Hello,

We hire out heavy-lift drones to survey and film crews and need a folding frame for a six-rotor machine, about 200 a year. Our hirers get half an hour's instruction, unload it from a van several times a day and bring it back dusty. It belongs in the middle of the market: price counts, but so does time in our workshop.

We fit the motors, electronics and batteries. The frame is of the 1300 mm class, for 24 inch propellers, with a take-off mass of 36 kg including 15 kg of payload. Each arm must bear twice its hover thrust, and the machine a 3 g landing. The bare frame may weigh 4.2 kg.

Folded and bare, it must stand on its own legs in a rack bay 750 mm wide, 700 mm deep and 650 mm high. One person should open and fold it by hand, without tools or loose pieces, and we don't want to rely on the hirer remembering to lock an arm. Our workshop must be able to change a broken arm or leg with ordinary hand tools.

It has to take:

- motors with four M4 screws on a circle of 30 to 44 mm
- six speed controllers, each 85 x 38 x 18 mm
- a flight controller 70 mm square and 30 mm high, with M3 holes 45 mm square
- two 6S packs in series (44.4 V, 7.5 kg together), as one block 110 mm wide, 200 mm long and 110 mm high, held by 25 mm straps
- payloads bolted under a flat area of 250 x 210 mm, which we drill ourselves, with 270 mm clear to the ground.

The frame should also share out the battery current: 20 A to each motor in hover and 57 A at full thrust. We fly outdoors on dusty sites, but not in rain.

Please tell us what you would propose.

Regards,
Fleet manager

**Design reasoning**

**What 36 kg and a hirer ask of the frame**

Twice hover thrust is 2 x 36 x 9.81 / 6 = 118 N at each motor. A 3 g landing puts 3 x 36 x 9.81 / 4 = 265 N into each of four struts. Beside those loads stands a user who may forget to lock an arm, so locking has to happen by itself.

**Folding down between the legs**

The motors sit 1295 mm apart across the centre and 647.5 mm from their neighbours. A 24 inch propeller is 610 mm across, which leaves 38 mm between discs at the motor faces.

Arms that swing sideways lose. An arm reaches 511 mm beyond a pivot 195 mm from the centre; turned square to its radius, its tip lies √(195² + 511²) = 547 mm out, so the folded frame is over a metre wide. Arms that pull off make loose pieces.

Arms that fold down need tall legs, but the payload wants most of that height anyway: 270 mm clear plus about 184 mm of trays and battery bay. The hub's underside therefore stands 501 mm up, and the lowest of the folded arms hang 8 mm off the floor. Moving the pivots inward would lengthen arms and legs alike.

Four arms fold through 90 degrees. The two side arms stop at 82.7 degrees, where their lids' outer screw heads rest on the skids. They set the folded width of 653 mm. Locked, all arms rise 6 degrees, which costs 1 − cos 6° = 0.5% of the lift.

**A hinge without rattle**

Thrust gives 118 N x 0.456 m = 54 N m at the pivot. Two heels on the arm's knuckle press on pads 18.6 mm inboard of it, so they carry 54 / 0.0186 = 2.9 kN, and the pin about 3.0 kN. In the 5 mm pin bending governs: each bush puts in 1,500 N about 5 mm from its cheek's support, which gives 1,500 x 5 / 12 = 625 MPa. Bracket and socket are 7075-T6, and two bronze bushes take the wear. The pin is 420 stainless, which yields at about 1,300 MPa when hardened but at about 345 annealed. The model doesn't call for hardening yet, and must do so before release.

Thrust holds the arm up in flight; the latch only stops it dropping. A plain cross pin would do that, but 0.1 mm of play 17 mm from the pivot becomes 0.1 x 456 / 17 = 2.7 mm at the motor. Instead, a sprung bolt slides over a 4 mm catch pin, and its 5 degree taper wedges the heels onto their pads. A sloping nose lets the rising arm push the bolt back and snap it shut. The spring pushes with 0.945 N/mm x 8 mm = 7.6 N when locked.

Locked, the slider stands 2 mm short of its stop, and the taper turns that into 2 x tan 5° = 0.17 mm of wear take-up. The pivot pin's own 0.03 mm of play remains, which is 0.03 x 456 / 18.6 = 0.7 mm at the motor. A 0.6 kg drive in a 3 g landing loads the bolt with 17.7 x 452.5 / 17 = 470 N, before the arm's own weight. To fold, the user lifts the arm a little and pushes a red finger tab 4 mm inward, above or below the hub.

**Arms and rotor ends**

The arm is a bought 30 x 28 mm carbon tube. At the socket's mouth it sees 118 x 414.5 / 639 = 77 MPa against 600, and it bends 3.6 mm at the motor. A 25 x 23 mm tube would bend 6.4 mm. Aluminium of the same section would add about 40 g an arm.

Each speed controller rides in a vented 6061 box under its motor, which leaves the hub free. The box holds 43 mm of tube, 39 mm of it in a split collar. An M3 through screw at each end of the tube stops it twisting should a clamp slip.

**The hub and its plates**

Two 2 mm plates, 320 mm across flats and 39 mm apart, hold six hinge brackets by ten M3 screws each. The hinge moment becomes a couple of 54 / 0.041 = 1.3 kN in the plates.

Walls, trays and lids are phenolic laminate, which insulates and routs cleanly. It is not strong enough for the hub plates: I estimate 290 MPa at an ear of the top plate under 118 N, far beyond this laminate. Both plates are therefore carbon and epoxy sheet of 450 MPa, which leaves a margin of 450 / 290 = 1.55. Carbon conducts, so a 0.5 mm FR4 sheet lies under the power board, and flanged ABS liners keep the leads off the edges of their slots. The hatches under the cover and the round holes have no liners, so leads that pass through them need a sleeve against chafing. Carbon also screens aerials, so these must stand outside the hub, where the top plate has holes for them.

**Batteries, payload and legs**

The packs slide in from the front, between pillars 160 mm apart, and stop at two rear pillars. The bay is 130 mm high, 127 mm under screw heads. The payload tray hangs 47.5 mm lower and also ties the struts together.

The 18 x 16 mm carbon struts splay 20 degrees onto 600 mm skids with foam sleeves. In a 3 g landing a skid bends beside its tee: 265 x 153 / 215 = 189 MPa. A strut on slippery ground sees 265 x 106.5 / 215 = 131 MPa at the payload tray. The tubes bear 600.

Both trays are 3 mm thick. A 15 kg payload hung from the middle of its tray at 3 g gives 441 x 166 / 4 / 360 = 51 MPa, against about 100 for the laminate; a 1.5 mm tray would see 203 MPa. The battery tray's edge sees 120 / 2.25 = 53 MPa, where a 2 mm tray would see about 120. The payload tray's sum spreads the load over its full width of 240 mm, and bolts in the middle press harder on the laminate round them, so the tray must still be tested that way at 3 g. Until then, payload bolts must go close to the four tray posts. The screws that hold this tray to the posts are countersunk, as cap heads would stand 2.5 mm proud in the payload's area.

**Current and leads**

An FR4 power board on four spacers is to have bolted lugs for the packs and a socket for each drive. So far only its blank and holes are drawn; copper, sockets and lug bolts have still to be sized and added. Each drive's leads run under the bolt's housing, through a 10 mm square eye in the latch, over the sill and under the pivot pin into the tube. Near the hinge's middle they bend rather than stretch. Their plugs go on after threading, as they are larger than the eye. The board has no main fuse, and a short could start a fire. One must sit in the positive lead close to the packs, its rating worked out to carry 6 x 57 = 342 A in flight and still break a short.

**Making 200 sets a year**

That number doesn't repay moulds or casting dies. Flat pieces are routed, fittings are milled from bar and plate, and pivot pins and their bushes are turned. The ABS cover is vacuum-formed over one simple tool, and the slot liners are printed. Milling asks for inside radii, mostly of 2 to 4 mm, and clamp slits that a disc can saw. Tubes, screws, catch pins and PTFE-lined guide bushes are bought.

**Building and repairing it**

Slot liners, standoffs, leg sockets, insulating sheet, pillars and power board go on the bottom plate first. Complete arms with their brackets follow, lowered 2 mm outboard so that the lower tab finds its slot. Then come walls, top plate, cover, trays and legs. Each arm tube and strut is drilled in a levelling jig through its fittings and bolted before its clamps are tightened.

To change an arm, the workshop releases the latch, removes one M3 screw, draws the pivot pin sideways and frees the leads. To change a strut, it frees both struts of that side at the hub and the payload tray, draws them down with their skid, and undoes the through screw at the tee.

**Against the brief**

The main fuse, the power board's copper, sockets and lug bolts, and the pivot pin's hardening aren't in the model below yet, and they hold up the release.

- Class and propellers: met, 1295 mm and 38 mm between discs at the motor faces; the inward tilt takes about 5 mm of that on a motor 50 mm high.
- Folded size: met, 653 x 600 x 581 mm, standing on its skids. The 8 mm under the arms asks for a flat floor.
- Mass: open until weighed. My tally of the pieces is about 3.8 kg of the 4.2 allowed, without the main fuse and the power board's copper and sockets.
- Twice hover thrust: to be tested at 118 N on an arm. The carbon hub plates see an estimated 290 MPa of their 450; the tube bears it in the sums above, and the pivot pin only if hardened.
- 3 g landing: to be tested. Trays, skids and struts bear it in the sums above; the latch, a payload hung from the middle of its tray and the whole machine are to be tested.
- 15 kg payload: to be tested at 3 g, with bolts near the posts and in the middle of the area. The sums give 51 MPa in the payload tray and 53 MPa at the battery tray's edge.
- Folding by hand, self-locking: no tools or loose pieces; finger force and snap to be tested.
- Motors, controllers and packs: met. The motor slots cover 30 to 44 mm circles, each controller has 100 x 44 x 21 mm under the motor's screw heads, and the straps pass 124 mm apart.
- Flight controller: met, with 35 mm under the cover.
- Payload space: met, a flat 280 x 240 mm between the tray clamps and 317 mm to the ground.
- Current: missed, as the main fuse and the board's copper have still to be worked out; the board is to be tested at 57 A a drive.
- Dust, and wear from several foldings a day: to be tested, above all in the latch.
- Repair: met for a ready-drilled strut or a complete arm with hex keys and a spanner, plus a soldering iron where a plug must come off. An undrilled arm tube or strut also needs a drill and the levelling jig, so either the jig or ready-drilled struts and complete arms must be offered as spares.
- 200 a year at a middle price: the processes suit the number; not costed.

design.py (build123d, millimetres) builds the pieces and their assembly, and ends with product, the parts list, where each made piece names the folder of its shop programs. Its other words: bodies: what moves as one, the first standing still; joins: how the copies of a body hold; joints: a tree, each at 0 in the pose drawn; after: joints that move first; holds_by: the pair that keeps a setting, or hand, or load; stops: copies that meet at the end of a range; springs: their two ends; order: each copy with the way it comes from, and how far; show: about six seconds of the product at work; carries: the load of its use; yearly: how many are made in a year; spec: the ratings, loads, sizes and flows of such a product; drives: what moves each axis; tools: tool points with their payload. Part 1 of 2:

FILE: design.py
"""Folding carbon hexacopter frame of the 1300 mm class, sold bare: six arms fold down like an umbrella."""

from math import acos, asin, atan2, copysign, cos, degrees, floor, hypot, pi, radians, sin, tan

from build123d import *


# Materials
CARBON_TUBE = "roll-wrapped carbon fibre tube"  # 3K twill over lengthwise plies, 600 MPa and 80 GPa, sold ground to h9 and cut to length
CARBON_DENSITY = 1.55
CARBON_SHEET = "carbon fibre and epoxy sheet, 3K twill, 0/90/45 lay-up, 450 MPa, 45 GPa"
LAMINATE = "phenolic laminate"
ALLOY, STRONG_ALLOY = "aluminium 6061-T6", "aluminium 7075-T6"
PLATE_T, THIN_T, TRAY_T = 2, 1.5, 3

# Metric threads: each size (also the height of its cap head), with its pitch, tap drill and clearance hole
M25, M3, M4 = 2.5, 3, 4
PITCH = {M25: 0.45, M3: 0.5, M4: 0.7}
CORE = {M25: 2.05, M3: 2.5, M4: 3.3}
CLEAR = {M25: 2.7, M3: 3.2, M4: 4.3}
TAP_DEPTH, TAP_RUNOUT = 7.5, 1.5
COUNTERSUNK_D, COUNTERSUNK_IN = 5, 0.2  # head of a countersunk M2.5, and how far it lies below its face
SPOT_D, NUT_SPOT_D, SPOT_DEPTH = 6, 8, 0.6  # flat seats for heads and nuts on round walls
CORNER_R, POCKET_R = 2, 3  # inside corners of milled profiles and pockets
LUG_ROOT_R = 4  # where a clamp lug meets its ring
LEAD_IN = 0.4
SLIT_W, TUBE_PLAY = 1.5, 0.05  # the ground tubes have 0.05 to 0.1 of play until they are clamped

# Landing gear
LEG_D, LEG_WALL, SPLAY = 18, 1, 20
STRUT_L, STRUT_X, STRUT_Y = 495, 110, 56  # the folded arms hang 8 mm over the floor
SKID_L = 600
SLEEVE_D, SLEEVE_L, SLEEVE_BORE = 40, 160, 17
LEG_SOCKET_D, LEG_SOCKET_L, LEG_SOCKET_BORE = 22, 27, 14
LEG_SEAT = 5.5  # from the hub's underside to the strut's end, along the strut
FLANGE_T, FLANGE_PITCH, FLANGE_LOBE, FLANGE_FLOOR = 3, 15, 10, 5
FLANGE_HOLES = [(-FLANGE_PITCH, 0), (0, FLANGE_PITCH), (0, -FLANGE_PITCH)]
LEG_LUG_W, LEG_LUG_L, LEG_LUG_OUT, LEG_SCREW_OUT = 10, 11, 18, 14.5
LEG_SAW_D, LEG_SAW_AT = 40, (13, 4.5)  # centre of the slit's arc: out from the axis, beyond the mouth
TEE_W, TEE_SOCKET_D, TEE_L, TEE_HEAD = 22, 21, 40, 10
TEE_SEAT = 11.5  # from the skid's axis to the strut's end
TEE_LUG_OUT, TEE_LUG_TOP, TEE_SLIT_Z, TEE_SCREW_OUT = 17, 1, -6, 13.3
TEE_SLIT_L, TEE_BOLT_Z, TEE_FLATS = 24, 31, 20
LEG_L = LEG_SEAT + STRUT_L + TEE_SEAT
SKID_Z = SLEEVE_D / 2
SKID_X = STRUT_X + LEG_L * sin(radians(SPLAY))

# Hub
HUB_Z = SKID_Z + LEG_L * cos(radians(SPLAY))
HUB_H, HUB_FLATS = 43, 320
HUB_GAP = HUB_H - 2 * PLATE_T
ARM_ANGLES = [60 * k for k in range(6)]
WALL_ANGLES = [a - 30 for a in ARM_ANGLES]
FRONT = 270
EAR_W, EAR_FILLET, TOP_EAR_R, BOTTOM_EAR_R = 35, 4, 191, 179.5
WALL_L, WALL_R = 141, 156.75
TAB_L, TAB_AT, TAB_SLOT_L, TAB_SLOT_W, RELIEF_D = 10, 44, 12, 1.7, 2
PLUG_X, PLUG_L, PLUG_H, PLUG_NOSE, PLUG_SCREWS = 41, 19, 8.5, 2.5, 32  # ports for the buyer's accessories; the packs' current doesn't pass here
SWITCH_W, SWITCH_Z = 13, 7.5
HATCH_INSET, DECK_W, DECK_ARM_W, DECK_HOLE_D = 4, 56, 24, 24  # two hatches under the cover, and the flight controller's deck between them
MAST_Y, MAST_D, MAST_SCREWS, MAST_SCREW_D = 141, 9, 18, 2.2
LEAD_SLOT_Y, LEAD_SLOT = 122, (15, 8)
AERIAL_X, AERIAL_D = 123, 4
REAR_HOLE_Y, REAR_HOLE_D, SIDE_HOLE_X, SIDE_HOLE_D = 140, 16, 105, 12
POWER_SLOT_AT, POWER_SLOT = (26, -107), (16, 24)  # a pair of battery leads comes up through each
PILOT_SQUARES = (30.5, 45)  # flight controller patterns, M3
SPARE_HOLES = [(27, 67), (59, 25)]
STANDOFF_D, STANDOFF_TAP = 6, 8  # standoffs over the leg sockets
BOARD_SIZE, BOARD_T, BOARD_R = (166, 76), 2, 4  # power distribution board
SHEET_T, SHEET_NOTCH = 0.5, (6, 14)  # the insulating sheet under it, notched round the heads of four pillar screws
LINER_T, LINER_PRESS = 1, 0.1  # liners keep leads off the carbon edges of their slots
BOARD_POST_AT, BOARD_POST_D, BOARD_POST_H = (77, 32), 6, 10
LUG_AT, LUG_HOLE_D = (42, 11), 6.4  # M6 holes for the ring lugs of two pairs of 6 AWG battery leads

# Cover
COVER_HALF, COVER_FLAT, COVER_EAVE, COVER_H, COVER_TOP = 89, 55, 22, 37, 43
COVER_SHEET, COVER_T, COVER_DRAFT, COVER_EDGE_R = 1.5, 1.3, 3, 3.5  # thickness of the sheet, and as formed
COVER_LIP, COVER_EAR_D, COVER_NOTCH = 2, 9, (5, 6)
ARROW_Y, ARROW_SIZE, ARROW_DEPTH = -68, (14, 5), 0.6

# Trays
BAY_W, BAY_L, BAY_H = 160, 240, 130
BAR_W, BAR_T, BAR_SCREWS = 12, 6, 7  # section of pillars and posts, and the pitch of their screws
PILLAR_END, PILLAR_RUNG, PILLAR_WINDOW_W = 11, 3, 8
PILLAR_X, PILLAR_PITCH, REAR_PILLAR_AT = (BAY_W + BAR_T) / 2, 82, (40, 116)
POST_H, POST_Y, POST_WAIST, POST_WINDOW_W = 47.5, 55, 9, 4
UPPER_TRAY_W = 174
STRAP_SLOT, STRAP_PITCH, STRAP_ROWS = (30, 6), 60, [(65, 4), (47, 3)]
LOWER_TRAY, LOWER_TRAY_R = (330, 240), 26
UPPER_TRAY_Z = HUB_Z - BAY_H - TRAY_T
LOWER_TRAY_Z = UPPER_TRAY_Z - POST_H - TRAY_T
RING_D, RING_H, RING_GAP, RING_LUG_Y, RING_LUG_END = 22, 8, 1, 14.5, 17.5
RING_LUG_T, RING_CAP_LUG_T = 6, 3.5
BLOCK_W, BLOCK_H, BLOCK_END_X, BLOCK_SCREW_X = 16, 10, 140, 155
BLOCK_SLOT = (8, 4)
RING_Z = LOWER_TRAY_Z - BLOCK_H / 2
RING_X = STRUT_X + (HUB_Z - RING_Z) * tan(radians(SPLAY))

# Hinge bracket; x runs outward and z up from the pivot
PIVOT_R, PIVOT_UP, DIHEDRAL, FOLD = 195, 17, 6, 90
BRACKET_W, CHEEK_T = 33, 6
CHANNEL_W = BRACKET_W - 2 * CHEEK_T
FLOOR_Z = PLATE_T - PIVOT_UP
ROOF_Z = FLOOR_Z + HUB_GAP
BRACKET_BACK, POST_X, STEP_X, STEP_Z, EAR_R, KNEE_R = -53, -4, 5, 13, 6.5, 4
BRACKET_SCREW_Y = (BRACKET_W - CHEEK_T) / 2
TOP_SCREWS_X, BOTTOM_SCREWS_X = (-48, -28, -8), (-48, -19)
TOP_WINDOW, LOW_WINDOW = (-24, -12, 12, 22), (-26.5, -22.5, -12, 1)
LIGHTENING, BACK_NOTCH = [(-44, -32, 18, 22), (-44, -29, -12, -3)], (-60, -37, -1, 13)  # windows behind the walls
SILL_Z, SILL_BACK, PAD_Z, PAD_ROOT_R = -8, -22, -3, 2  # a sill joins the cheeks, and the heels put the thrust on a pad at each end of it
PIVOT_D, PIVOT_HEAD_D, PIVOT_HEAD_H, PIVOT_PLAY, PIVOT_RECESS = 5, 6.8, 0.8, 0.03, (7, 0.9)
PIVOT_FLOOR, PIVOT_LEAD = 1.5, (0.7, 0.15)  # the pin's screw draws its end against the floor of a blind seat in the far cheek
PIVOT_KEY, PIVOT_KEY_DEPTH, PIVOT_PILOT, PIVOT_TAP = 2.5, 2.5, (2.55, 3.5), 5  # a hexagon key holds the pin meanwhile
PIVOT_L = BRACKET_W - PIVOT_HEAD_H - PIVOT_FLOOR
SAFETY_D, SAFETY_Z = 2.5, 10
BUSH_D, BUSH_L, BUSH_FLANGE_D, BUSH_FLANGE_T, BUSH_PRESS, END_PLAY = 7, 3.8, 10, 1, 0.03, 0.1
BUSH_BORE = PIVOT_D + 0.02  # it closes by that much when pressed in

# Latch: a slider with two finger tabs, pressed on a bolt, whose tapered nose wedges the catch pin down until the heels lie on their pads.
LATCH_TRAVEL, BLADE_FRONT, LATCH_W = 6, -20.5, 7.5  # the slider is sized where it stands against the sill, as it does when the arm is folded
TAKE_UP = 2  # locked, it stands this far short of the sill, so that the taper can follow tolerances and wear
RELEASE = LATCH_TRAVEL - TAKE_UP
TAB_T, TOP_TAB, BOTTOM_TAB = 2.2, (5, 12), (5, 9)  # each tab's lean inward and height over its plate
LATCH_SLOT_L, LATCH_SLOT_W, LATCH_SLOT_GAP, LATCH_RELIEF_D = 11, LATCH_W + 0.4, 0.5, 1.6
YOKE_FRONT, YOKE_BACK, YOKE_W, YOKE_BAR = SILL_BACK, -27, 15, 2.5  # the slider's middle, behind the swing of the heels
EYE_W, EYE_H = 10, 10  # its eye keeps the motor's leads in the middle of the hinge
CATCH_AT, CATCH_D, CATCH_L, CATCH_PRESS = (-17, 3), 4, 18, 0.02  # greased where the nose rubs it
NOSE_W, NOSE_TIP, RAMP, KEY_PLAY = 10.4, -15, 10, 0.05  # the square nose as it lies when locked; the slider's neck keeps it level
TAPER, TAPER_L = 5, 5  # its underside rises to the tip at a self-locking angle
STEM_D, STEM_PLAY, STEM_PRESS = 10, 0.04, 0.04  # the bolt's stem
GUIDE_D, GUIDE_L, GUIDE_PRESS, GUIDE_SPAN = 12, 10, 0.04, 28  # it runs in two PTFE-lined bushes, 10 x 12 x 10 in an H7 bore
STEM_Z = CATCH_AT[1] + CATCH_D / 2 / cos(radians(TAPER)) - (CATCH_AT[0] - NOSE_TIP + TAPER_L) * tan(radians(TAPER)) + NOSE_W / 2
BRIDGE_X, BRIDGE_W = YOKE_BACK - LATCH_TRAVEL, 15  # the bracket's square bridge holds that bore
STEM_END = BRIDGE_X - GUIDE_SPAN
SPRING_D, SPRING_WIRE, SPRING_COILS, SPRING_FREE, SPRING_FITTED = 6.4, 0.7, 12, 32, 24
SPRING_SEAT, SPRING_POCKET_D, SPRING_ROOM_D, VENT_D = STEM_END - LATCH_TRAVEL - 1, 6.8, 11.5, 2
SPRING_END, BRIDGE_BACK = SPRING_SEAT + SPRING_FITTED, SPRING_SEAT - 1.5
VENT_X = SPRING_SEAT + VENT_D  # the spring's room breathes and drains downward

# Arm; x runs along the tube from the pivot
WHEELBASE, ARM_D, ARM_WALL = 1295, 30, 1
SOCKET_D, SHOULDER_X, TUBE_START, MOUTH_X = 33, 7, 9, 42
KNUCKLE_W = CHANNEL_W - 2 * (BUSH_FLANGE_T + END_PLAY)
FORK_W, FORK_END, LEAD_WAY_H = 11, 5, 27  # fork, and the way for the motor's leads
HEEL_X, TAIL_Z, TAIL_R, INSTEP_X, INSTEP_R, CHIN_X, KNUCKLE_EDGE = -21, 8, 5, -13, 8, 2, 1  # the knuckle's heel and tail
ARM_LUG_W, ARM_LUG_START, ARM_LUG_OUT, ARM_SCREW_AT = 12, 29, 24, (35.5, -20.3)
ARM_SAW_D, ARM_SAW_AT = 50, (MOUTH_X + 8.5, -16)
ROOT_BOLT_X = 22.5  # an M3 through screw with a lock nut at each end keeps the tube from twisting

# Motor box; x runs along the tube from the rotor's axis
BOX_W, BOX_H, BOX_TIP, BOX_ROOT, BOX_SHOULDER, BOX_R = 56, 28, 55, -57, -52, 3
BOX_NECK_Y, BOX_SHOULDER_Y = 19, 23
BOX_WALL, BOX_DECK, BOX_END_WALL, BOX_LEAD_D, BOX_BOSS = 1.5, 2.5, 3, 20, 3  # inside of the box
HAUNCH_X, HAUNCH_T = -28, 3.5  # deck and sides are thicker between the motor and the root
TUBE_END, KEEL_END = -53, -52  # the tube runs on into the box's root, and the collar's keel under it
TONGUE_W, NOTCH_W, LID_NOTCH_W = 17, 18.6, 23  # the cap's tongue lies in a notch of the box's top, and the keel in one of the lid
LID_SCREWS = [(x, side * (BOX_W / 2 - BOX_R)) for x in (BOX_TIP - BOX_R, BOX_SHOULDER + BOX_R) for side in (1, -1)]
SHAFT_HOLE_D, MOTOR_SLOT_W, MOTOR_CIRCLES = 16.5, 4.1, (30, 44)  # motor face: four M4 on a circle of 30 to 44
FAN_IN, FAN_IN_Y, FAN_WIDE, FAN_WIDE_Y, FAN_OUT = 29, 6, 42, 18.5, 49.5
VENT_L, VENT_W, VENT_PITCH, VENTS = 88, 3, 6, 4
COLLAR_END, COLLAR_GAP, CAP_GAP = -96, 1, 1
COLLAR_SCREWS_X, COLLAR_SCREW_Y, COLLAR_LUG_D, COLLAR_LUG_T, CAP_LUG_T = (-73, -89), 20, 7, 6, 4
COLLAR_BOLT_X = -89
LID_HOLE_D, LID_SLOT, LID_SLOT_X, LID_SLOT_PITCH, LID_SPARE = 15, (33, 2.5), 34.5, 11.5, 22
MOTOR_X = (WHEELBASE / 2 - PIVOT_R + BOX_H / 2 * sin(radians(DIHEDRAL))) / cos(radians(DIHEDRAL))
ARM_L = MOTOR_X + TUBE_END - TUBE_START

# Folded, an arm stops with its keel flat on the leaning front of the sill; a side arm stops a little sooner, with its lid's outer screws on the skid
FOOT_X, PAD_FRONT, KNEE_X = (-(SOCKET_D / 2 + z * cos(radians(FOLD - DIHEDRAL))) / sin(radians(FOLD - DIHEDRAL)) for z in (FLOOR_Z, PAD_Z, -EAR_R))
TO_SKID = (SKID_X - PIVOT_R, HUB_Z + PIVOT_UP - SKID_Z)
SIDE_FOLD = DIHEDRAL + degrees(atan2(TO_SKID[1], TO_SKID[0]) - asin((BOX_H / 2 + THIN_T + M25 + LEG_D / 2) / hypot(*TO_SKID)))

UP = (Align.CENTER, Align.CENTER, Align.MIN)
DOWN = (Align.CENTER, Align.CENTER, Align.MAX)


def turned(point, angle):
    c, s = cos(radians(angle)), sin(radians(angle))
    return (point[0] * c - point[1] * s, point[0] * s + point[1] * c)


def quartered(x, y):
    return [(x, y), (-x, y), (-x, -y), (x, -y)]


def facing(origin, normal):
    """The place of a hole's mouth, or of a screw's head, on a face with that outward normal."""
    return Plane(origin=origin, z_dir=normal).location


def drill(diameter, depth):
    Cylinder(diameter / 2, depth, align=DOWN, mode=Mode.SUBTRACT)


def tap(size, depth=TAP_DEPTH):
    drill(size, depth)
    drill(CORE[size], depth + TAP_RUNOUT)


def lead_in(diameter, depth=LEAD_IN):
    Cone(diameter / 2, diameter / 2 + depth, depth, align=DOWN, mode=Mode.SUBTRACT)


def corners(sketch, *points):
    """The sketch's vertices nearest to these points."""
    return [min(sketch.vertices(), key=lambda v: hypot(v.X - x, v.Y - y)) for x, y in points]


def window(x0, x1, y0, y1, radius=0):
    with BuildSketch(mode=Mode.PRIVATE) as shape:
        with Locations(((x0 + x1) / 2, (y0 + y1) / 2)):
            if not radius:
                Rectangle(x1 - x0, y1 - y0)
            elif min(x1 - x0, y1 - y0) > 2 * radius:
                RectangleRounded(x1 - x0, y1 - y0, radius)
            else:
                SlotOverall(max(x1 - x0, y1 - y0), 2 * radius, rotation=90 * (y1 - y0 > x1 - x0))
    return shape.sketch


# Hole patterns that several pieces share
def bracket_holes(stations):
    return [turned((PIVOT_R + x, side * BRACKET_SCREW_Y), a) for a in ARM_ANGLES for x in stations for side in (1, -1)]


def screw_pairs(bars):
    return [(x + dx, y + dy) for x, y, a in bars for dx, dy in (turned((side * BAR_SCREWS / 2, 0), a) for side in (1, -1))]


PILLARS = [(side * PILLAR_X, k * PILLAR_PITCH, 90) for side in (1, -1) for k in (-1, 0, 1)]
PILLARS += [(side * REAR_PILLAR_AT[0], REAR_PILLAR_AT[1], 0) for side in (1, -1)]
POSTS = [(x, y, 90) for x, y in quartered(PILLAR_X, POST_Y)]
PILLAR_HOLES, POST_HOLES = screw_pairs(PILLARS), screw_pairs(POSTS)
COVER_HOLES = quartered(STRUT_X - FLANGE_PITCH, STRUT_Y)
OPEN_STANDOFFS = [p for dx, dy in FLANGE_HOLES[1:] for p in quartered(STRUT_X + dx, STRUT_Y + dy)]
STANDOFFS = COVER_HOLES + OPEN_STANDOFFS
BOARD_POSTS = quartered(*BOARD_POST_AT)
PILOT_HOLES = quartered(PILOT_SQUARES[1] / 2, PILOT_SQUARES[1] / 2)  # for the buyer's flight controller, on dampers
LUG_HOLES = quartered(*LUG_AT)
BLOCK_HOLES = quartered(BLOCK_SCREW_X, STRUT_Y)
COLLAR_SCREWS = [(x, side * COLLAR_SCREW_Y) for x in COLLAR_SCREWS_X for side in (1, -1)]


# Hub
def hub_outline(ear_reach):
    """The hexagon with an ear, a latch slot and two wall slots for each arm."""
    with BuildSketch(mode=Mode.PRIVATE) as plate:
        RegularPolygon(HUB_FLATS / 2, 6, major_radius=False)
        with PolarLocations(ear_reach, 6):
            Rectangle(HUB_H, EAR_W, align=(Align.MAX, Align.CENTER))
        with PolarLocations(ear_reach, 6):
            Rectangle(HUB_H, EAR_W, align=(Align.MIN, Align.CENTER), mode=Mode.SUBTRACT)
        tips = [v for v in plate.vertices() if hypot(v.X, v.Y) > ear_reach]
        roots = [v for v in plate.vertices() if hypot(v.X, v.Y) < ear_reach]
        fillet(roots, EAR_FILLET)
        fillet(corners(plate, *((v.X, v.Y) for v in tips)), CORNER_R)
        with PolarLocations(PIVOT_R + BLADE_FRONT + LATCH_SLOT_GAP - LATCH_SLOT_L / 2, 6):
            Rectangle(LATCH_SLOT_L, LATCH_SLOT_W, mode=Mode.SUBTRACT)
            with GridLocations(LATCH_SLOT_L - LATCH_RELIEF_D / 2, LATCH_SLOT_W - LATCH_RELIEF_D / 2, 2, 2):
                Circle(LATCH_RELIEF_D / 2, mode=Mode.SUBTRACT)
        with PolarLocations(WALL_R, 6, start_angle=30):
            with Locations((0, TAB_AT), (0, -TAB_AT)):
                SlotOverall(TAB_SLOT_L, TAB_SLOT_W, rotation=90, mode=Mode.SUBTRACT)
    return plate.sketch


def make_top_plate():
    with BuildPart() as plate:
        with BuildSketch():
            add(hub_outline(TOP_EAR_R))
            with BuildSketch(mode=Mode.SUBTRACT) as hatch:
                add(octagon(-HATCH_INSET))
                Rectangle(DECK_W, DECK_W, mode=Mode.SUBTRACT)
                Rectangle(DECK_ARM_W, HUB_FLATS, mode=Mode.SUBTRACT)
                fillet(hatch.vertices(), EAR_FILLET)
            with Locations((0, LEAD_SLOT_Y), (0, -LEAD_SLOT_Y)):
                RectangleRounded(*LEAD_SLOT, 1, mode=Mode.SUBTRACT)
        extrude(amount=PLATE_T)
        Hole(DECK_HOLE_D / 2)
        with Locations(*bracket_holes(TOP_SCREWS_X), *STANDOFFS, *PILOT_HOLES):
            Hole(CLEAR[M3] / 2)
        with Locations(*PILLAR_HOLES):  # a key reaches the pillars' screws through these
            Hole(CLEAR[M25] / 2)
        with Locations((0, MAST_Y), (0, -MAST_Y)):
            Hole(MAST_D / 2)
            with GridLocations(MAST_SCREWS, MAST_SCREWS, 2, 2):
                Hole(MAST_SCREW_D / 2)
        with Locations((AERIAL_X, 0), (-AERIAL_X, 0)):
            Hole(AERIAL_D / 2)
    return plate.part


def make_bottom_plate():
    with BuildPart() as plate:
        with BuildSketch():
            add(hub_outline(BOTTOM_EAR_R))
            with Locations(POWER_SLOT_AT, (-POWER_SLOT_AT[0], POWER_SLOT_AT[1])):
                RectangleRounded(*POWER_SLOT, 1, mode=Mode.SUBTRACT)
            near, far = (hypot(side / 2, side / 2) for side in PILOT_SQUARES)
            with PolarLocations((near + far) / 2, 4, start_angle=45):
                SlotCenterToCenter(far - near, CLEAR[M3], mode=Mode.SUBTRACT)
        extrude(amount=PLATE_T)
        with Locations(*bracket_holes(BOTTOM_SCREWS_X), *STANDOFFS, *BOARD_POSTS):
            Hole(CLEAR[M3] / 2)
        with Locations(*PILLAR_HOLES, *(p for at in SPARE_HOLES for p in quartered(*at))):
            Hole(CLEAR[M25] / 2)
        with Locations((0, REAR_HOLE_Y)):
            Hole(REAR_HOLE_D / 2)
        with Locations((SIDE_HOLE_X, 0), (-SIDE_HOLE_X, 0)):
            Hole(SIDE_HOLE_D / 2)
    return plate.part


def wall_outline():
    with BuildSketch(mode=Mode.PRIVATE) as wall:
        Rectangle(WALL_L, HUB_GAP)
        with Locations((TAB_AT, 0), (-TAB_AT, 0)):
            RectangleRounded(TAB_L, HUB_H, LEAD_IN)
            with GridLocations(TAB_L + RELIEF_D, HUB_GAP, 2, 2):
                Circle(RELIEF_D / 2, mode=Mode.SUBTRACT)
    return wall.sketch


def make_side_wall():
    with BuildPart() as wall:
        extrude(wall_outline(), amount=THIN_T)
    return wall.part


def make_front_wall():
    with BuildPart() as wall:
        extrude(wall_outline(), amount=THIN_T)
        with BuildSketch() as ports:
            with Locations((PLUG_X, 0)):
                Rectangle(PLUG_L, PLUG_H)
            chamfer(ports.vertices().group_by(Axis.X)[0], PLUG_NOSE)
            mirror(about=Plane.YZ)
            with Locations((0, SWITCH_Z)):
                Rectangle(SWITCH_W, SWITCH_W)
            fillet(ports.vertices(), 1)
        extrude(amount=THIN_T, mode=Mode.SUBTRACT)
        with Locations((PLUG_X, 0), (-PLUG_X, 0)):
            with GridLocations(PLUG_SCREWS, 0, 2, 1):
                Hole(CLEAR[M3] / 2)
    return wall.part


def make_standoff():
    with BuildPart() as standoff:
        Cylinder(STANDOFF_D / 2, HUB_GAP, align=UP)
        chamfer(standoff.edges().filter_by(GeomType.CIRCLE), LEAD_IN)
        with Locations(facing((0, 0, HUB_GAP), (0, 0, 1)), facing((0, 0, 0), (0, 0, -1))):
            tap(M3, STANDOFF_TAP)
    return standoff.part


def make_power_board():
    with BuildPart() as board:
        with BuildSketch():
            RectangleRounded(*BOARD_SIZE, BOARD_R)
        extrude(amount=BOARD_T)
        with Locations(*BOARD_POSTS):
            Hole(CLEAR[M3] / 2)
        with Locations(*LUG_HOLES):
            Hole(LUG_HOLE_D / 2)
    return board.part


def make_insulating_sheet():
    with BuildPart() as sheet:
        with BuildSketch():
            RectangleRounded(*BOARD_SIZE, BOARD_R)
            with GridLocations(2 * PILLAR_X, 0, 2, 1):
                RectangleRounded(*SHEET_NOTCH, 1, mode=Mode.SUBTRACT)
        extrude(amount=SHEET_T)
        with Locations(*BOARD_POSTS):
            Hole(CLEAR[M3] / 2)
    return sheet.part


def slot_liner(slot):
    """Its flange lies on the plate, and its collar goes through the slot and a little beyond."""
    with BuildPart() as liner:
        with BuildSketch():
            RectangleRounded(*(side + 4 * LINER_T for side in slot), CORNER_R)
        extrude(amount=LINER_T)
        with BuildSketch():
            RectangleRounded(*(side + LINER_PRESS for side in slot), 1)
        extrude(amount=-PLATE_T - LINER_T)
        with BuildSketch():
            RectangleRounded(*(side - 2 * LINER_T for side in slot), 1)
        extrude(amount=HUB_H, both=True, mode=Mode.SUBTRACT)
    return liner.part


def make_power_slot_liner():
    return slot_liner(POWER_SLOT)


def make_lead_slot_liner():
    return slot_liner(LEAD_SLOT)


def octagon(grown=0.0):
    with BuildSketch(mode=Mode.PRIVATE) as plan:
        Rectangle(2 * (COVER_HALF + grown), 2 * (COVER_HALF + grown))
        chamfer(plan.vertices(), COVER_HALF - COVER_FLAT + grown * (1 - tan(radians(22.5))))
    return plan.sketch


def cover_form(inset):
    """An octagonal wall under a four-sided roof, that far inside the cover's skin."""
    slope = atan2(COVER_H - COVER_EAVE, COVER_HALF - COVER_TOP)
    top_z, top_half = COVER_H - inset, COVER_TOP - inset * tan(slope / 2)
    with BuildPart(mode=Mode.PRIVATE) as form:
        with BuildSketch():
            Rectangle(2 * (top_half + top_z / tan(slope)), 2 * (top_half + top_z / tan(slope)))
        with BuildSketch(Plane.XY.offset(top_z)):
            Rectangle(2 * top_half, 2 * top_half)
        loft(ruled=True)
        extrude(octagon(-inset), amount=COVER_H + 1, taper=COVER_DRAFT, mode=Mode.INTERSECT)
        fillet([e for e in form.edges() if e.center().Z > 1], COVER_EDGE_R - inset)
        arrow_z = COVER_H - (-ARROW_Y - COVER_TOP) * tan(slope)
        roof = Plane(origin=(0, ARROW_Y, arrow_z), x_dir=(1, 0, 0), z_dir=(0, -sin(slope), cos(slope)))
        with BuildSketch(roof.offset(-inset)):  # the dimple that marks the nose
            RectangleRounded(*(side + inset for side in ARROW_SIZE), CORNER_R + inset / 2)
        extrude(amount=-ARROW_DEPTH, mode=Mode.SUBTRACT)
    return form.part


def cover_flange():
    with BuildSketch(mode=Mode.PRIVATE) as flange:
        add(octagon(COVER_LIP))
        fillet(flange.vertices(), COVER_EDGE_R + COVER_LIP)
        with Locations((0, STRUT_Y), (0, -STRUT_Y)):
            SlotCenterToCenter(2 * COVER_HOLES[0][0], COVER_EAR_D)
        offset(amount=CORNER_R)
        offset(amount=-CORNER_R)
    return flange.sketch


def make_cover():
    with BuildPart() as cover:
        add(cover_form(0))
        extrude(cover_flange(), amount=COVER_T)
        add(cover_form(COVER_T), mode=Mode.SUBTRACT)
        with Locations(*COVER_HOLES):
            Hole(CLEAR[M3] / 2)
        with Locations((0, -COVER_HALF)):
            Box(COVER_NOTCH[0], 4 * COVER_NOTCH[0], COVER_NOTCH[1], align=UP, mode=Mode.SUBTRACT)
    return cover.part


# Hinge
def sill():
    """The bar between the cheeks' feet: a pad for each heel, and between them a trough for the leads."""
    inner, top, back = CHANNEL_W / 2, PAD_Z + PAD_ROOT_R, SILL_BACK - CORNER_R
    with BuildPart(mode=Mode.PRIVATE) as bar:
        with BuildSketch(Plane.XZ):
            Polygon((back, FLOOR_Z), (FOOT_X, FLOOR_Z), (PAD_FRONT, PAD_Z), (PAD_FRONT, top), (back, top), align=None)
            add(window(*LOW_WINDOW, CORNER_R), mode=Mode.SUBTRACT)
        extrude(amount=inner, both=True)
        with BuildSketch(Plane.YZ):
            add(window(-inner, inner, PAD_Z, ROOF_Z, PAD_ROOT_R))
            add(window(-FORK_W / 2, FORK_W / 2, SILL_Z, ROOF_Z, PAD_ROOT_R))
        extrude(amount=BRIDGE_X, mode=Mode.SUBTRACT)
        extrude(window(BRIDGE_X, SILL_BACK, -inner, inner, CORNER_R), amount=FLOOR_Z, mode=Mode.SUBTRACT)
    return bar.part


def make_hinge_bracket():
    half, inner = BRACKET_W / 2, CHANNEL_W / 2
    with BuildPart() as bracket:
        with BuildSketch(Plane.XZ) as cheek:
            with BuildLine():
                brow = turned((EAR_R, 0), DIHEDRAL)
                Polyline(brow, (STEP_X, STEP_Z), (POST_X, STEP_Z), (POST_X, ROOF_Z), (BRACKET_BACK, ROOF_Z), (BRACKET_BACK, FLOOR_Z),
                         (FOOT_X, FLOOR_Z), (KNEE_X, -EAR_R), (0, -EAR_R))
                RadiusArc((0, -EAR_R), brow, -EAR_R)
            make_face()
            fillet(corners(cheek, (POST_X, STEP_Z), (STEP_X, STEP_Z)), CORNER_R)
            fillet(corners(cheek, (KNEE_X, -EAR_R)), KNEE_R)
            for opening in (TOP_WINDOW, LOW_WINDOW, *LIGHTENING):
                add(window(*opening, CORNER_R), mode=Mode.SUBTRACT)
        extrude(amount=half, both=True)
        extrude(window(2 * BRACKET_BACK, 2 * EAR_R, -inner, inner), amount=HUB_H, both=True, mode=Mode.SUBTRACT)
        with BuildSketch(Plane.XY.offset(STEM_Z)):
            add(window(BRACKET_BACK, BRIDGE_X + POCKET_R, -inner, inner))
            add(window(BRIDGE_BACK, BRACKET_BACK, -BRIDGE_W / 2, BRIDGE_W / 2))
            add(window(BRIDGE_X, 0, -inner, inner, POCKET_R), mode=Mode.SUBTRACT)
        extrude(amount=BRIDGE_W / 2, both=True)
        for side in (1, -1):
            extrude(Plane.XZ.offset(side * BRIDGE_W / 2) * window(*BACK_NOTCH, CORNER_R), amount=side * half, mode=Mode.SUBTRACT)
        add(sill())
        chamfer([e for e in bracket.edges() if abs(e.center().Y) > half - 0.01], LEAD_IN)
        with Locations(*[facing((x, side * BRACKET_SCREW_Y, z), (0, 0, z)) for z, stations in ((ROOF_Z, TOP_SCREWS_X), (FLOOR_Z, BOTTOM_SCREWS_X))
                         for x in stations for side in (1, -1)]):
            tap(M3)
        with Locations(facing((0, half, 0), (0, 1, 0))):
            drill(*PIVOT_RECESS)
            drill(PIVOT_D, BRACKET_W - PIVOT_FLOOR)
            drill(CLEAR[M3], BRACKET_W)
        with Locations(facing((0, half, SAFETY_Z), (0, 1, 0))):
            drill(SAFETY_D, BRACKET_W)
        with Locations(facing((BRIDGE_X, 0, STEM_Z), (1, 0, 0))):
            drill(GUIDE_D, GUIDE_SPAN)
            lead_in(GUIDE_D)
            drill(SPRING_ROOM_D, BRIDGE_X - SPRING_SEAT)
        with Locations(facing((VENT_X, 0, STEM_Z - BRIDGE_W / 2), (0, 0, -1))):
            drill(VENT_D, BRIDGE_W / 2)
    return bracket.part


def finger_tab(front, root_z, lean, height):
    """A thin tab that curves inward from the blade's end; the height's sign says which way it points."""
    with BuildSketch(mode=Mode.PRIVATE) as tab:
        with BuildLine():
            mid = front - TAB_T / 2
            spine = TangentArc((mid, root_z), (mid - lean, root_z + height - copysign(TAB_T / 2, height)), tangent=(0, height))
        SlotArc(spine, TAB_T)
    return tab.sketch


YOKE_BOTTOM, YOKE_TOP, KEY_Z = SILL_Z - YOKE_BAR, STEM_Z + STEM_D / 2 + YOKE_BAR, STEM_Z + NOSE_W / 2 + KEY_PLAY


def make_latch():
    top, bottom, neck, shin = ROOF_Z + PLATE_T, FLOOR_Z - PLATE_T, BLADE_FRONT - TAB_T, YOKE_FRONT - TAB_T
    with BuildPart() as latch:
        with BuildSketch(Plane.XZ) as blade:
            Polygon((YOKE_FRONT, bottom), (YOKE_FRONT, KEY_Z), (BLADE_FRONT, KEY_Z), (BLADE_FRONT, top), (neck, top), (neck, ROOF_Z),
                    (YOKE_BACK, YOKE_TOP), (YOKE_BACK, YOKE_BOTTOM), (shin, FLOOR_Z), (shin, bottom), align=None)
            fillet(corners(blade, (neck, ROOF_Z), (shin, FLOOR_Z)), CORNER_R)
            add(finger_tab(BLADE_FRONT, top, *TOP_TAB))
            add(finger_tab(YOKE_FRONT, bottom, BOTTOM_TAB[0], -BOTTOM_TAB[1]))
        extrude(amount=LATCH_W / 2, both=True)
        extrude(Plane.XZ * window(YOKE_BACK, YOKE_FRONT, YOKE_BOTTOM, YOKE_TOP), amount=YOKE_W / 2, both=True)
        extrude(Plane.YZ * window(-EYE_W / 2, EYE_W / 2, SILL_Z, SILL_Z + EYE_H, CORNER_R), amount=YOKE_BACK, mode=Mode.SUBTRACT)
        chamfer([edge for face in latch.faces().filter_by(Plane.YZ) for edge in face.inner_wires().edges()], LEAD_IN)
        with Locations(facing((YOKE_FRONT, 0, STEM_Z), (1, 0, 0))):
            drill(STEM_D, YOKE_FRONT - YOKE_BACK)
    return latch.part


NOSE_L, SEAT_L, STEM_L, POCKET_DEPTH = NOSE_TIP - YOKE_FRONT + TAKE_UP, YOKE_FRONT - YOKE_BACK, YOKE_FRONT - STEM_END, SPRING_END - STEM_END + TAKE_UP


def make_latch_bolt():
    """z runs from the nose's shoulder along the stem, and x points up."""
    half = NOSE_W / 2
    lip = (TAPER_L - LEAD_IN) * tan(radians(TAPER)) - half
    with BuildPart() as bolt:
        Cylinder((STEM_D - STEM_PLAY) / 2, STEM_L, align=UP)
        chamfer(bolt.edges().sort_by(Axis.Z)[-1], LEAD_IN)
        Cylinder((STEM_D + STEM_PRESS) / 2, SEAT_L, align=UP)
        with BuildSketch(Plane.XZ):
            Polygon((-half, 0), (-half, TAPER_L - NOSE_L), (lip, LEAD_IN - NOSE_L), (lip + LEAD_IN, -NOSE_L),
                    (half, (half - lip - LEAD_IN) * tan(radians(RAMP)) - NOSE_L), (half, 0), align=None)
        extrude(amount=half, both=True)
        with Locations((0, 0, STEM_L)):
            drill(SPRING_POCKET_D, POCKET_DEPTH)
    return bolt.part


def make_latch_spring():
    with BuildPart() as spring:
        Cylinder(SPRING_D / 2, SPRING_FITTED, align=UP)
        Hole(SPRING_D / 2 - SPRING_WIRE)
    return spring.part


def make_pivot_pin():
    with BuildPart() as pin:
        Cylinder((PIVOT_D - PIVOT_PLAY) / 2, PIVOT_L, align=DOWN)
        chamfer(pin.edges().sort_by(Axis.Z)[0], *PIVOT_LEAD, reference=pin.faces().filter_by(GeomType.CYLINDER)[0])
        Cylinder(PIVOT_HEAD_D / 2, PIVOT_HEAD_H, align=UP)
        with Locations(facing((0, 0, -PIVOT_L), (0, 0, -1))):
            tap(M3, PIVOT_TAP)
        with Locations((0, 0, PIVOT_HEAD_H)):
            drill(*PIVOT_PILOT)
            add(hex_socket(PIVOT_KEY, PIVOT_KEY_DEPTH), mode=Mode.SUBTRACT)
    return pin.part


def make_pivot_bush():
    with BuildPart() as bush:
        Cylinder((BUSH_D + BUSH_PRESS) / 2, BUSH_L, align=UP)
        chamfer(bush.edges().sort_by(Axis.Z)[-1], LEAD_IN)
        Cylinder(BUSH_FLANGE_D / 2, BUSH_FLANGE_T, align=DOWN)
        Hole(BUSH_BORE / 2)
    return bush.part


# Arm
def on_arm(point):
    """A point of the locked hinge, in the arm's own x and z."""
    return turned(point, -DIHEDRAL)


def socket_section():
    with BuildSketch(mode=Mode.PRIVATE) as section:
        Circle(SOCKET_D / 2)
        Rectangle(ARM_LUG_W, ARM_LUG_OUT, align=(Align.CENTER, Align.MAX))
        fillet(corners(section, (ARM_LUG_W / 2, -SOCKET_D / 2), (-ARM_LUG_W / 2, -SOCKET_D / 2)), LUG_ROOT_R)
    return section.sketch


def knuckle():
    """Round above the pivot, with a tail that holds the catch pin and ends in the heel; its edges clear the roots of the sill's pads."""
    r = SOCKET_D / 2
    back = on_arm(turned((r, 0), degrees(atan2(TAIL_Z, HEEL_X) - acos(r / hypot(HEEL_X, TAIL_Z)))))
    tail, heel, instep = map(on_arm, ((HEEL_X, TAIL_Z), (HEEL_X, PAD_Z), (INSTEP_X, PAD_Z)))
    with BuildPart(mode=Mode.PRIVATE) as block:
        with BuildSketch(Plane.XZ) as profile:
            with BuildLine():
                Polyline(back, tail, heel, instep, (CHIN_X, -r), (SHOULDER_X, -r), (SHOULDER_X, r), (0, r))
                RadiusArc((0, r), back, -r)
            make_face()
            fillet(corners(profile, instep), INSTEP_R)
            fillet(corners(profile, tail), TAIL_R)
        extrude(amount=KNUCKLE_W / 2, both=True)
        chamfer([e for e in block.edges().filter_by(Axis.Y, reverse=True) if e.center().X < SHOULDER_X - 0.01], KNUCKLE_EDGE)
    return block.part


def make_arm_socket():
    r = SOCKET_D / 2
    with BuildPart() as socket:
        extrude(Plane.YZ.offset(SHOULDER_X) * socket_section(), amount=MOUTH_X - SHOULDER_X)
        extrude(Plane.XZ * window(0, ARM_LUG_START, -2 * r, -r, CORNER_R), amount=r, both=True, mode=Mode.SUBTRACT)
        add(knuckle())
        extrude(window(-2 * r, FORK_END, -FORK_W / 2, FORK_W / 2), amount=SOCKET_D, both=True, mode=Mode.SUBTRACT)
        with BuildSketch(Plane.YZ):
            SlotOverall(LEAD_WAY_H, FORK_W, rotation=90)
        extrude(amount=TUBE_START, mode=Mode.SUBTRACT)
        with Locations(facing((MOUTH_X, 0, 0), (1, 0, 0))):
            drill(ARM_D + TUBE_PLAY, MOUTH_X - TUBE_START)
            lead_in(ARM_D + TUBE_PLAY)
        for (x, z), d in (((0, 0), BUSH_D), (on_arm(CATCH_AT), CATCH_D - CATCH_PRESS), (on_arm((0, SAFETY_Z)), SAFETY_D)):
            with Locations(facing((x, r, z), (0, 1, 0))):
                drill(d, SOCKET_D)
        with Locations(facing((ARM_SCREW_AT[0], r, ARM_SCREW_AT[1]), (0, 1, 0))):
            drill(SPOT_D, r - ARM_LUG_W / 2)
            drill(CLEAR[M3], r)
            drill(M3, SOCKET_D)
        with BuildSketch(Plane.XZ):
            with Locations(ARM_SAW_AT):
                Circle(ARM_SAW_D / 2)
        extrude(amount=SLIT_W / 2, both=True, mode=Mode.SUBTRACT)
        for side, seat_d in ((1, SPOT_D), (-1, NUT_SPOT_D)):
            with Locations(facing((ROOT_BOLT_X, 0, side * r), (0, 0, side))):
                drill(seat_d, SPOT_DEPTH)
                drill(CLEAR[M3], r)
    return socket.part


def tube(diameter, wall, length):
    with BuildPart(mode=Mode.PRIVATE) as stock:
        Cylinder(diameter / 2, length, align=UP)
        Hole(diameter / 2 - wall)
    return stock.part


ARM_TUBE_HOLES = (ROOT_BOLT_X - TUBE_START, ARM_L + COLLAR_BOLT_X - TUBE_END)


def make_arm_tube():
    with BuildPart() as arm:
        add(tube(ARM_D, ARM_WALL, ARM_L))
        with Locations(*[facing((ARM_D / 2, 0, z), (1, 0, 0)) for z in ARM_TUBE_HOLES]):
            drill(CLEAR[M3], ARM_D)
    return arm.part


def split_ring_section(outside, bore, gap, lug_reach, lug_t):
    """Half a clamp ring, above its split, with a wing each side."""
    with BuildSketch(mode=Mode.PRIVATE) as section:
        Circle(outside / 2)
        Rectangle(2 * lug_reach, gap + 2 * lug_t)
        fillet(corners(section, (outside / 2, gap / 2 + lug_t), (-outside / 2, gap / 2 + lug_t)), LUG_ROOT_R)
        add(window(-lug_reach, lug_reach, gap / 2, outside), mode=Mode.INTERSECT)
        Circle(bore / 2, mode=Mode.SUBTRACT)
    return section.sketch


def collar_section(lug_t):
    return split_ring_section(SOCKET_D, ARM_D + TUBE_PLAY, COLLAR_GAP, COLLAR_SCREW_Y + COLLAR_LUG_D / 2, lug_t)


def collar_plan(end, webs=False):
    """The ring's strip and its four lugs; webs join the first pair of lugs to the box."""
    with BuildSketch(mode=Mode.PRIVATE) as plan:
        add(window(COLLAR_END, end, -SOCKET_D / 2, SOCKET_D / 2))
        if webs:
            add(window(COLLAR_SCREWS_X[0], end, -BOX_NECK_Y, BOX_NECK_Y))
        with Locations(*[(x, 0) for x in COLLAR_SCREWS_X]):
            SlotCenterToCenter(2 * COLLAR_SCREW_Y, COLLAR_LUG_D, rotation=90)
        offset(amount=CORNER_R)
        offset(amount=-CORNER_R)
    return plan.sketch


def keel_section():
    """What the collar's ring stands out under the box."""
    with BuildSketch(mode=Mode.PRIVATE) as section:
        Circle(SOCKET_D / 2)
        Rectangle(BOX_W, BOX_H)
        fillet(corners(section, (TONGUE_W / 2, -BOX_H / 2), (-TONGUE_W / 2, -BOX_H / 2)), LUG_ROOT_R)
        add(window(-BOX_W, BOX_W, -BOX_H / 2, BOX_H), mode=Mode.SUBTRACT)
    return section.sketch


def box_outline():
    with BuildSketch(mode=Mode.PRIVATE) as plan:
        side = [(BOX_TIP, BOX_W / 2), (BOX_SHOULDER, BOX_W / 2), (BOX_SHOULDER, BOX_SHOULDER_Y), (BOX_ROOT, BOX_NECK_Y)]
        Polygon(*side, *[(x, -y) for x, y in reversed(side)], align=None)
        fillet(corners(plan, *[(x, s * y) for x, y in side[:3] for s in (1, -1)]), BOX_R)
    return plan.sketch


def box_pocket(wall, start):
    """The room for a speed controller, round the four bosses of the lid's screws."""
    with BuildSketch(mode=Mode.PRIVATE) as pocket:
        add(box_outline())
        offset(amount=-wall)
        add(window(BOX_ROOT, start, -BOX_W, BOX_W), mode=Mode.SUBTRACT)
        for x, y in LID_SCREWS:
            with Locations((x + copysign(BOX_BOSS, x), y + copysign(BOX_BOSS, y))):
                RectangleRounded(4 * BOX_BOSS, 4 * BOX_BOSS, BOX_BOSS, mode=Mode.SUBTRACT)
        offset(amount=-POCKET_R)
        offset(amount=POCKET_R)
    return pocket.sketch


def make_motor_box():
    top = BOX_H / 2
    with BuildPart() as box:
        extrude(Plane.YZ.offset(COLLAR_END) * Rot(0, 0, 180) * collar_section(COLLAR_LUG_T), amount=BOX_ROOT - COLLAR_END)
        extrude(collar_plan(BOX_ROOT, webs=True), amount=SOCKET_D, both=True, mode=Mode.INTERSECT)
        extrude(box_outline(), amount=top, both=True)
        extrude(Plane.YZ.offset(BOX_ROOT) * keel_section(), amount=KEEL_END - BOX_ROOT)
        extrude(Plane.XY.offset(-top) * box_pocket(HAUNCH_T, TUBE_END + BOX_END_WALL), amount=BOX_H - HAUNCH_T, mode=Mode.SUBTRACT)
        extrude(Plane.XY.offset(-top) * box_pocket(BOX_WALL, HAUNCH_X), amount=BOX_H - BOX_DECK, mode=Mode.SUBTRACT)
        with BuildSketch(Plane.XY.offset(top)) as face:
            with BuildLine():
                Polyline((FAN_WIDE, FAN_WIDE_Y), (FAN_IN, FAN_IN_Y), (FAN_IN, -FAN_IN_Y), (FAN_WIDE, -FAN_WIDE_Y))
                ThreePointArc((FAN_WIDE, -FAN_WIDE_Y), (FAN_OUT, 0), (FAN_WIDE, FAN_WIDE_Y))
            make_face()
            fillet(face.vertices(), POCKET_R)
            mirror(about=Plane.YZ)
            Circle(SHAFT_HOLE_D / 2)
            with PolarLocations(sum(MOTOR_CIRCLES) / 4, 4, start_angle=45):
                SlotCenterToCenter((MOTOR_CIRCLES[1] - MOTOR_CIRCLES[0]) / 2, MOTOR_SLOT_W)
        extrude(amount=-HAUNCH_T, mode=Mode.SUBTRACT)
        chamfer(box.faces().sort_by(Axis.Z)[-1].edges(), LEAD_IN)
        with BuildSketch(Plane.XZ):
            with GridLocations(0, VENT_PITCH, 1, VENTS):
                SlotOverall(VENT_L, VENT_W)
        extrude(amount=BOX_W, both=True, mode=Mode.SUBTRACT)
        with Locations(facing((BOX_ROOT, 0, 0), (-1, 0, 0))):
            drill(ARM_D + TUBE_PLAY, TUBE_END - BOX_ROOT)
            drill(BOX_LEAD_D, TUBE_END + BOX_END_WALL - BOX_ROOT)
        extrude(Plane.XY.offset(top) * window(COLLAR_END, TUBE_END, -NOTCH_W / 2, NOTCH_W / 2, CORNER_R), amount=-BOX_DECK, mode=Mode.SUBTRACT)
        with Locations(*[facing((x, y, -top), (0, 0, -1)) for x, y in LID_SCREWS]):
            tap(M25)
        with Locations(*COLLAR_SCREWS):
            drill(M3, SOCKET_D)
        with Locations(facing((COLLAR_BOLT_X, 0, -SOCKET_D / 2), (0, 0, -1))):
            drill(NUT_SPOT_D, SPOT_DEPTH)
            drill(CLEAR[M3], SOCKET_D / 2)
    return box.part


def make_collar_cap():
    r, end, tip = SOCKET_D / 2, BOX_ROOT - CAP_GAP, TUBE_END - CAP_GAP
    with BuildPart() as cap:
        extrude(Plane.YZ.offset(COLLAR_END) * collar_section(CAP_LUG_T), amount=tip - COLLAR_END)
        with BuildSketch():
            add(collar_plan(end))
            add(window(end, tip, -TONGUE_W / 2, TONGUE_W / 2))
        extrude(amount=SOCKET_D, mode=Mode.INTERSECT)
        with Locations(*[(x, y, r) for x, y in COLLAR_SCREWS]):
            drill(SPOT_D, r - COLLAR_GAP / 2 - CAP_LUG_T)
            drill(CLEAR[M3], r)
        with Locations((COLLAR_BOLT_X, 0, r)):
            drill(SPOT_D, SPOT_DEPTH)
            drill(CLEAR[M3], r)
    return cap.part


def make_box_lid():
    with BuildPart() as lid:
        with BuildSketch():
            add(box_outline())
            add(window(COLLAR_END, KEEL_END + LEAD_IN, -LID_NOTCH_W / 2, LID_NOTCH_W / 2, CORNER_R), mode=Mode.SUBTRACT)
            with GridLocations(2 * LID_SLOT_X, LID_SLOT_PITCH, 2, 4):
                SlotOverall(*LID_SLOT, mode=Mode.SUBTRACT)
        extrude(amount=THIN_T)
        Hole(LID_HOLE_D / 2)
        with Locations(*LID_SCREWS, *quartered(LID_SPARE / 2, LID_SPARE / 2)):
            Hole(CLEAR[M25] / 2)
    return lid.part

# Trays
def make_upper_tray():
    with BuildPart() as tray:
        with BuildSketch():
            RectangleRounded(UPPER_TRAY_W, BAY_L, 1)
            for x, count in STRAP_ROWS:
                with GridLocations(2 * x, STRAP_PITCH, 2, count):
                    SlotOverall(*STRAP_SLOT, rotation=90, mode=Mode.SUBTRACT)
        extrude(amount=TRAY_T)
        with Locations(*PILLAR_HOLES, *POST_HOLES):
            Hole(CLEAR[M25] / 2)
    return tray.part


def make_lower_tray():
    with BuildPart() as tray:
        with BuildSketch():
            RectangleRounded(*LOWER_TRAY, LOWER_TRAY_R)
        extrude(amount=TRAY_T)
        with Locations(*POST_HOLES):
            Hole(CLEAR[M25] / 2)
        with Locations(*[facing((x, y, 0), (0, 0, -1)) for x, y in POST_HOLES]):  # countersinks, so that the payload's area is flat
            lead_in(CLEAR[M25], (COUNTERSUNK_D - CLEAR[M25]) / 2 + COUNTERSUNK_IN)
        with Locations(*BLOCK_HOLES):
            Hole(CLEAR[M4] / 2)
    return tray.part


def bar_ends(height):
    return [facing((side * BAR_SCREWS / 2, 0, z), (0, 0, way)) for z, way in ((0, -1), (height, 1)) for side in (1, -1)]


def make_tray_pillar():
    length = (BAY_H - 2 * PILLAR_END - 2 * PILLAR_RUNG) / 3
    with BuildPart() as pillar:
        Box(BAR_W, BAR_T, BAY_H, align=UP)
        with BuildSketch(Plane.XZ):
            with Locations((0, BAY_H / 2)):
                with GridLocations(0, length + PILLAR_RUNG, 1, 3):
                    RectangleRounded(PILLAR_WINDOW_W, length, CORNER_R)
        extrude(amount=BAR_T, both=True, mode=Mode.SUBTRACT)
        with Locations(*bar_ends(BAY_H)):
            tap(M25)
    return pillar.part


def make_tray_post():
    with BuildPart() as post:
        Box(BAR_W, BAR_T, POST_H, align=UP)
        with BuildSketch(Plane.XZ):
            add(window(POST_WAIST / 2, BAR_W, PILLAR_END, POST_H - PILLAR_END, CORNER_R))
            mirror(about=Plane.YZ)
            add(window(-POST_WINDOW_W / 2, POST_WINDOW_W / 2, PILLAR_END, POST_H - PILLAR_END, POST_WINDOW_W / 2))
        extrude(amount=BAR_T, both=True, mode=Mode.SUBTRACT)
        with Locations(*bar_ends(POST_H)):
            tap(M25)
    return post.part


# Landing gear; in each fitting z runs up the strut and x points outward
def on_leg(point):
    """A step outward and upward, in the strut's own x and z."""
    return turned(point, -SPLAY)


LEVEL = Rot(0, SPLAY, 0)  # a level frame, as a fitting on a strut sees it


def ring_section(lug_t):
    return split_ring_section(RING_D, LEG_D + TUBE_PLAY, RING_GAP, RING_LUG_END, lug_t)


def make_tray_clamp():
    end, screw = BLOCK_END_X - RING_X, BLOCK_SCREW_X - RING_X
    r, top = RING_D / 2, BLOCK_H / 2
    with BuildPart() as clamp:
        with BuildSketch() as plan:
            add(ring_section(RING_LUG_T), rotation=90)
            add(window(end - BLOCK_H, -RING_LUG_T, -BLOCK_W / 2, BLOCK_W / 2))
            Circle((LEG_D + TUBE_PLAY) / 2, mode=Mode.SUBTRACT)
            offset(amount=LUG_ROOT_R)
            offset(amount=-LUG_ROOT_R)
        extrude(amount=RING_D, both=True)
        with BuildSketch(Plane.XZ) as side:
            knee = LOWER_TRAY[0] / 2 - RING_X
            Polygon((0, -RING_H / 2), (0, RING_H / 2), (-r, RING_H / 2), *map(on_leg, ((knee, top), (end, top), (end, -top), (knee, -top))),
                    (-r, -RING_H / 2), align=None)
            fillet(corners(side, (-r, RING_H / 2), on_leg((knee, -top))), CORNER_R)
            with Locations(on_leg((screw - M4 - BLOCK_SLOT[0] / 2, 0))):
                SlotOverall(*BLOCK_SLOT, rotation=-SPLAY, mode=Mode.SUBTRACT)
        extrude(amount=RING_D, both=True, mode=Mode.INTERSECT)
        with Locations(LEVEL * Pos(screw, 0, top)):
            drill(M4, BLOCK_H)
        with Locations(*[facing((0, side * RING_LUG_Y, 0), (1, 0, 0)) for side in (1, -1)]):
            drill(M25, RING_D)
    return clamp.part


def make_clamp_cap():
    seat = RING_GAP / 2 + RING_CAP_LUG_T
    with BuildPart() as cap:
        with BuildSketch():
            add(ring_section(RING_CAP_LUG_T), rotation=-90)
        extrude(amount=RING_H / 2, both=True)
        with Locations(*[facing((RING_D, side * RING_LUG_Y, 0), (1, 0, 0)) for side in (1, -1)]):
            drill(SPOT_D - 1, RING_D - seat)
            drill(CLEAR[M25], RING_D)
    return cap.part


def leg_socket_section():
    with BuildSketch(mode=Mode.PRIVATE) as section:
        Circle(LEG_SOCKET_D / 2)
        Rectangle(LEG_LUG_OUT, LEG_LUG_W, align=(Align.MIN, Align.CENTER))
        fillet(corners(section, (LEG_SOCKET_D / 2, LEG_LUG_W / 2), (LEG_SOCKET_D / 2, -LEG_LUG_W / 2)), LUG_ROOT_R)
    return section.sketch


def leg_flange_plan():
    with BuildSketch(mode=Mode.PRIVATE) as plan:
        add(leg_socket_section())
        for x, y in FLANGE_HOLES:
            lobe = (on_leg((x, -FLANGE_T / 2))[0], y)
            SlotCenterPoint((lobe[0] / 2, y / 2), lobe, FLANGE_LOBE)
        offset(amount=LUG_ROOT_R)
        offset(amount=-LUG_ROOT_R)
    return plan.sketch


def make_leg_socket():
    r, far = LEG_SOCKET_D / 2, 2 * LEG_SOCKET_L
    screw_z = LEG_LUG_L / 2 - LEG_SOCKET_L
    with BuildPart() as socket:
        extrude(leg_socket_section(), amount=-LEG_SOCKET_L)
        extrude(Plane.XY.offset(-FLANGE_FLOOR) * leg_flange_plan(), amount=LEG_SOCKET_L)
        with Locations(LEVEL):
            Box(2 * far, 2 * far, far, align=UP, mode=Mode.SUBTRACT)
        extrude(Plane.XZ * window(r, far, LEG_LUG_L - LEG_SOCKET_L, far, CORNER_R), amount=r, both=True, mode=Mode.SUBTRACT)
        with BuildSketch(Plane(LEVEL).offset(-FLANGE_T)):  # the lobes are faced for their screws
            add(window(-far, -r - 0.5, -far, far))
            add(window(-far, far, r + 0.5, far))
            add(window(-far, far, -far, -r - 0.5))
        extrude(amount=-far, mode=Mode.SUBTRACT)
        with Locations(facing((0, 0, -LEG_SOCKET_L), (0, 0, -1))):
            drill(LEG_D + TUBE_PLAY, LEG_SOCKET_L - LEG_SEAT)
            drill(LEG_SOCKET_BORE, far)
            lead_in(LEG_D + TUBE_PLAY)
        with Locations(*[LEVEL * Pos(x, y) for x, y in FLANGE_HOLES]):
            drill(CLEAR[M3], FLANGE_T)
        with Locations(facing((LEG_SCREW_OUT, r, screw_z), (0, 1, 0))):
            drill(SPOT_D, r - LEG_LUG_W / 2)
            drill(CLEAR[M3], r)
            drill(M3, 2 * r)
        with BuildSketch(Plane.XZ):
            with Locations((LEG_SAW_AT[0], -LEG_SOCKET_L - LEG_SAW_AT[1])):
                Circle(LEG_SAW_D / 2)
        extrude(amount=SLIT_W / 2, both=True, mode=Mode.SUBTRACT)
    return socket.part


STRUT_HOLE = TEE_BOLT_Z - TEE_SEAT


def make_strut():
    with BuildPart() as strut:
        add(tube(LEG_D, LEG_WALL, STRUT_L))
        with Locations(facing((LEG_D / 2, 0, STRUT_HOLE), (1, 0, 0))):
            drill(CLEAR[M3], LEG_D)
    return strut.part


def make_skid_tee():
    r = TEE_W / 2
    with BuildPart() as tee:
        with BuildSketch(Plane.XZ) as head:
            Polygon((-r, -r), (TEE_LUG_OUT, -r), (TEE_LUG_OUT, TEE_LUG_TOP), (r, TEE_LUG_TOP), (r, TEE_HEAD), (-r, TEE_HEAD), align=None)
            fillet(corners(head, (-r, -r)), r)
            fillet(corners(head, (r, TEE_LUG_TOP), (TEE_LUG_OUT, TEE_LUG_TOP)), CORNER_R)
        extrude(amount=r, both=True)
        with BuildSketch(Plane.XY.offset(TEE_HEAD)):
            Circle(TEE_SOCKET_D / 2)
            Rectangle(TEE_FLATS, TEE_W, mode=Mode.INTERSECT)
        extrude(amount=TEE_L - TEE_HEAD)
        with Locations((0, 0, TEE_L)):
            drill(LEG_D + TUBE_PLAY, TEE_L - TEE_SEAT)
            lead_in(LEG_D + TUBE_PLAY)
        extrude(Plane.XZ * window(-SLIT_W / 2, SLIT_W / 2, TEE_L - TEE_SLIT_L, 2 * TEE_L, SLIT_W / 2), amount=r, both=True, mode=Mode.SUBTRACT)
        with Locations(*[facing((0, side * r, 0), (0, side, 0)) for side in (1, -1)]):
            drill(LEG_D + TUBE_PLAY, r)
            lead_in(LEG_D + TUBE_PLAY)
        with Locations((TEE_LUG_OUT, 0, TEE_SLIT_Z)):
            Box(2 * TEE_LUG_OUT, TEE_W, SLIT_W, mode=Mode.SUBTRACT)
        with Locations(facing((TEE_SCREW_OUT, 0, -r), (0, 0, -1))):
            drill(CLEAR[M3], r + TEE_SLIT_Z)
            drill(M3, r + TEE_HEAD)
        with Locations(facing((r, 0, TEE_BOLT_Z), (1, 0, 0))):
            drill(CLEAR[M3], TEE_W)
    return tee.part


def make_skid():
    with BuildPart() as skid:
        add(tube(LEG_D, LEG_WALL, SKID_L))
    return skid.part


def make_foam_sleeve():
    with BuildPart() as sleeve:
        add(tube(SLEEVE_D, (SLEEVE_D - SLEEVE_BORE) / 2, SLEEVE_L))
    return sleeve.part


# Standard parts
def hex_socket(across, depth):
    with BuildPart(mode=Mode.PRIVATE) as key:
        with BuildSketch():
            RegularPolygon(across / 2, 6, major_radius=False)
        extrude(amount=-depth)
    return key.part


def make_cap_screw(size, length):
    """ISO 4762."""
    head, key = {M25: (4.5, 2), M3: (5.5, 2.5), M4: (7, 3)}[size]
    with BuildPart() as screw:
        Cylinder(head / 2, size, align=UP)
        chamfer(screw.edges().sort_by(Axis.Z)[-1], size / 10)
        Cylinder(size / 2, length, align=DOWN)
        with Locations((0, 0, size)):
            add(hex_socket(key, size / 2), mode=Mode.SUBTRACT)
    return screw.part


def make_button_screw(length):
    """ISO 7380, M3."""
    head, height, key = 5.7, 1.65, 2
    with BuildPart() as screw:
        with BuildSketch(Plane.XZ):
            with BuildLine():
                Polyline((1.3, height), (0, height), (0, -length), (M3 / 2, -length), (M3 / 2, 0), (head / 2, 0), (head / 2, 0.25))
                RadiusArc((head / 2, 0.25), (1.3, height), -3)
            make_face()
        revolve(axis=Axis.Z)
        with Locations((0, 0, height)):
            add(hex_socket(key, 1), mode=Mode.SUBTRACT)
    return screw.part
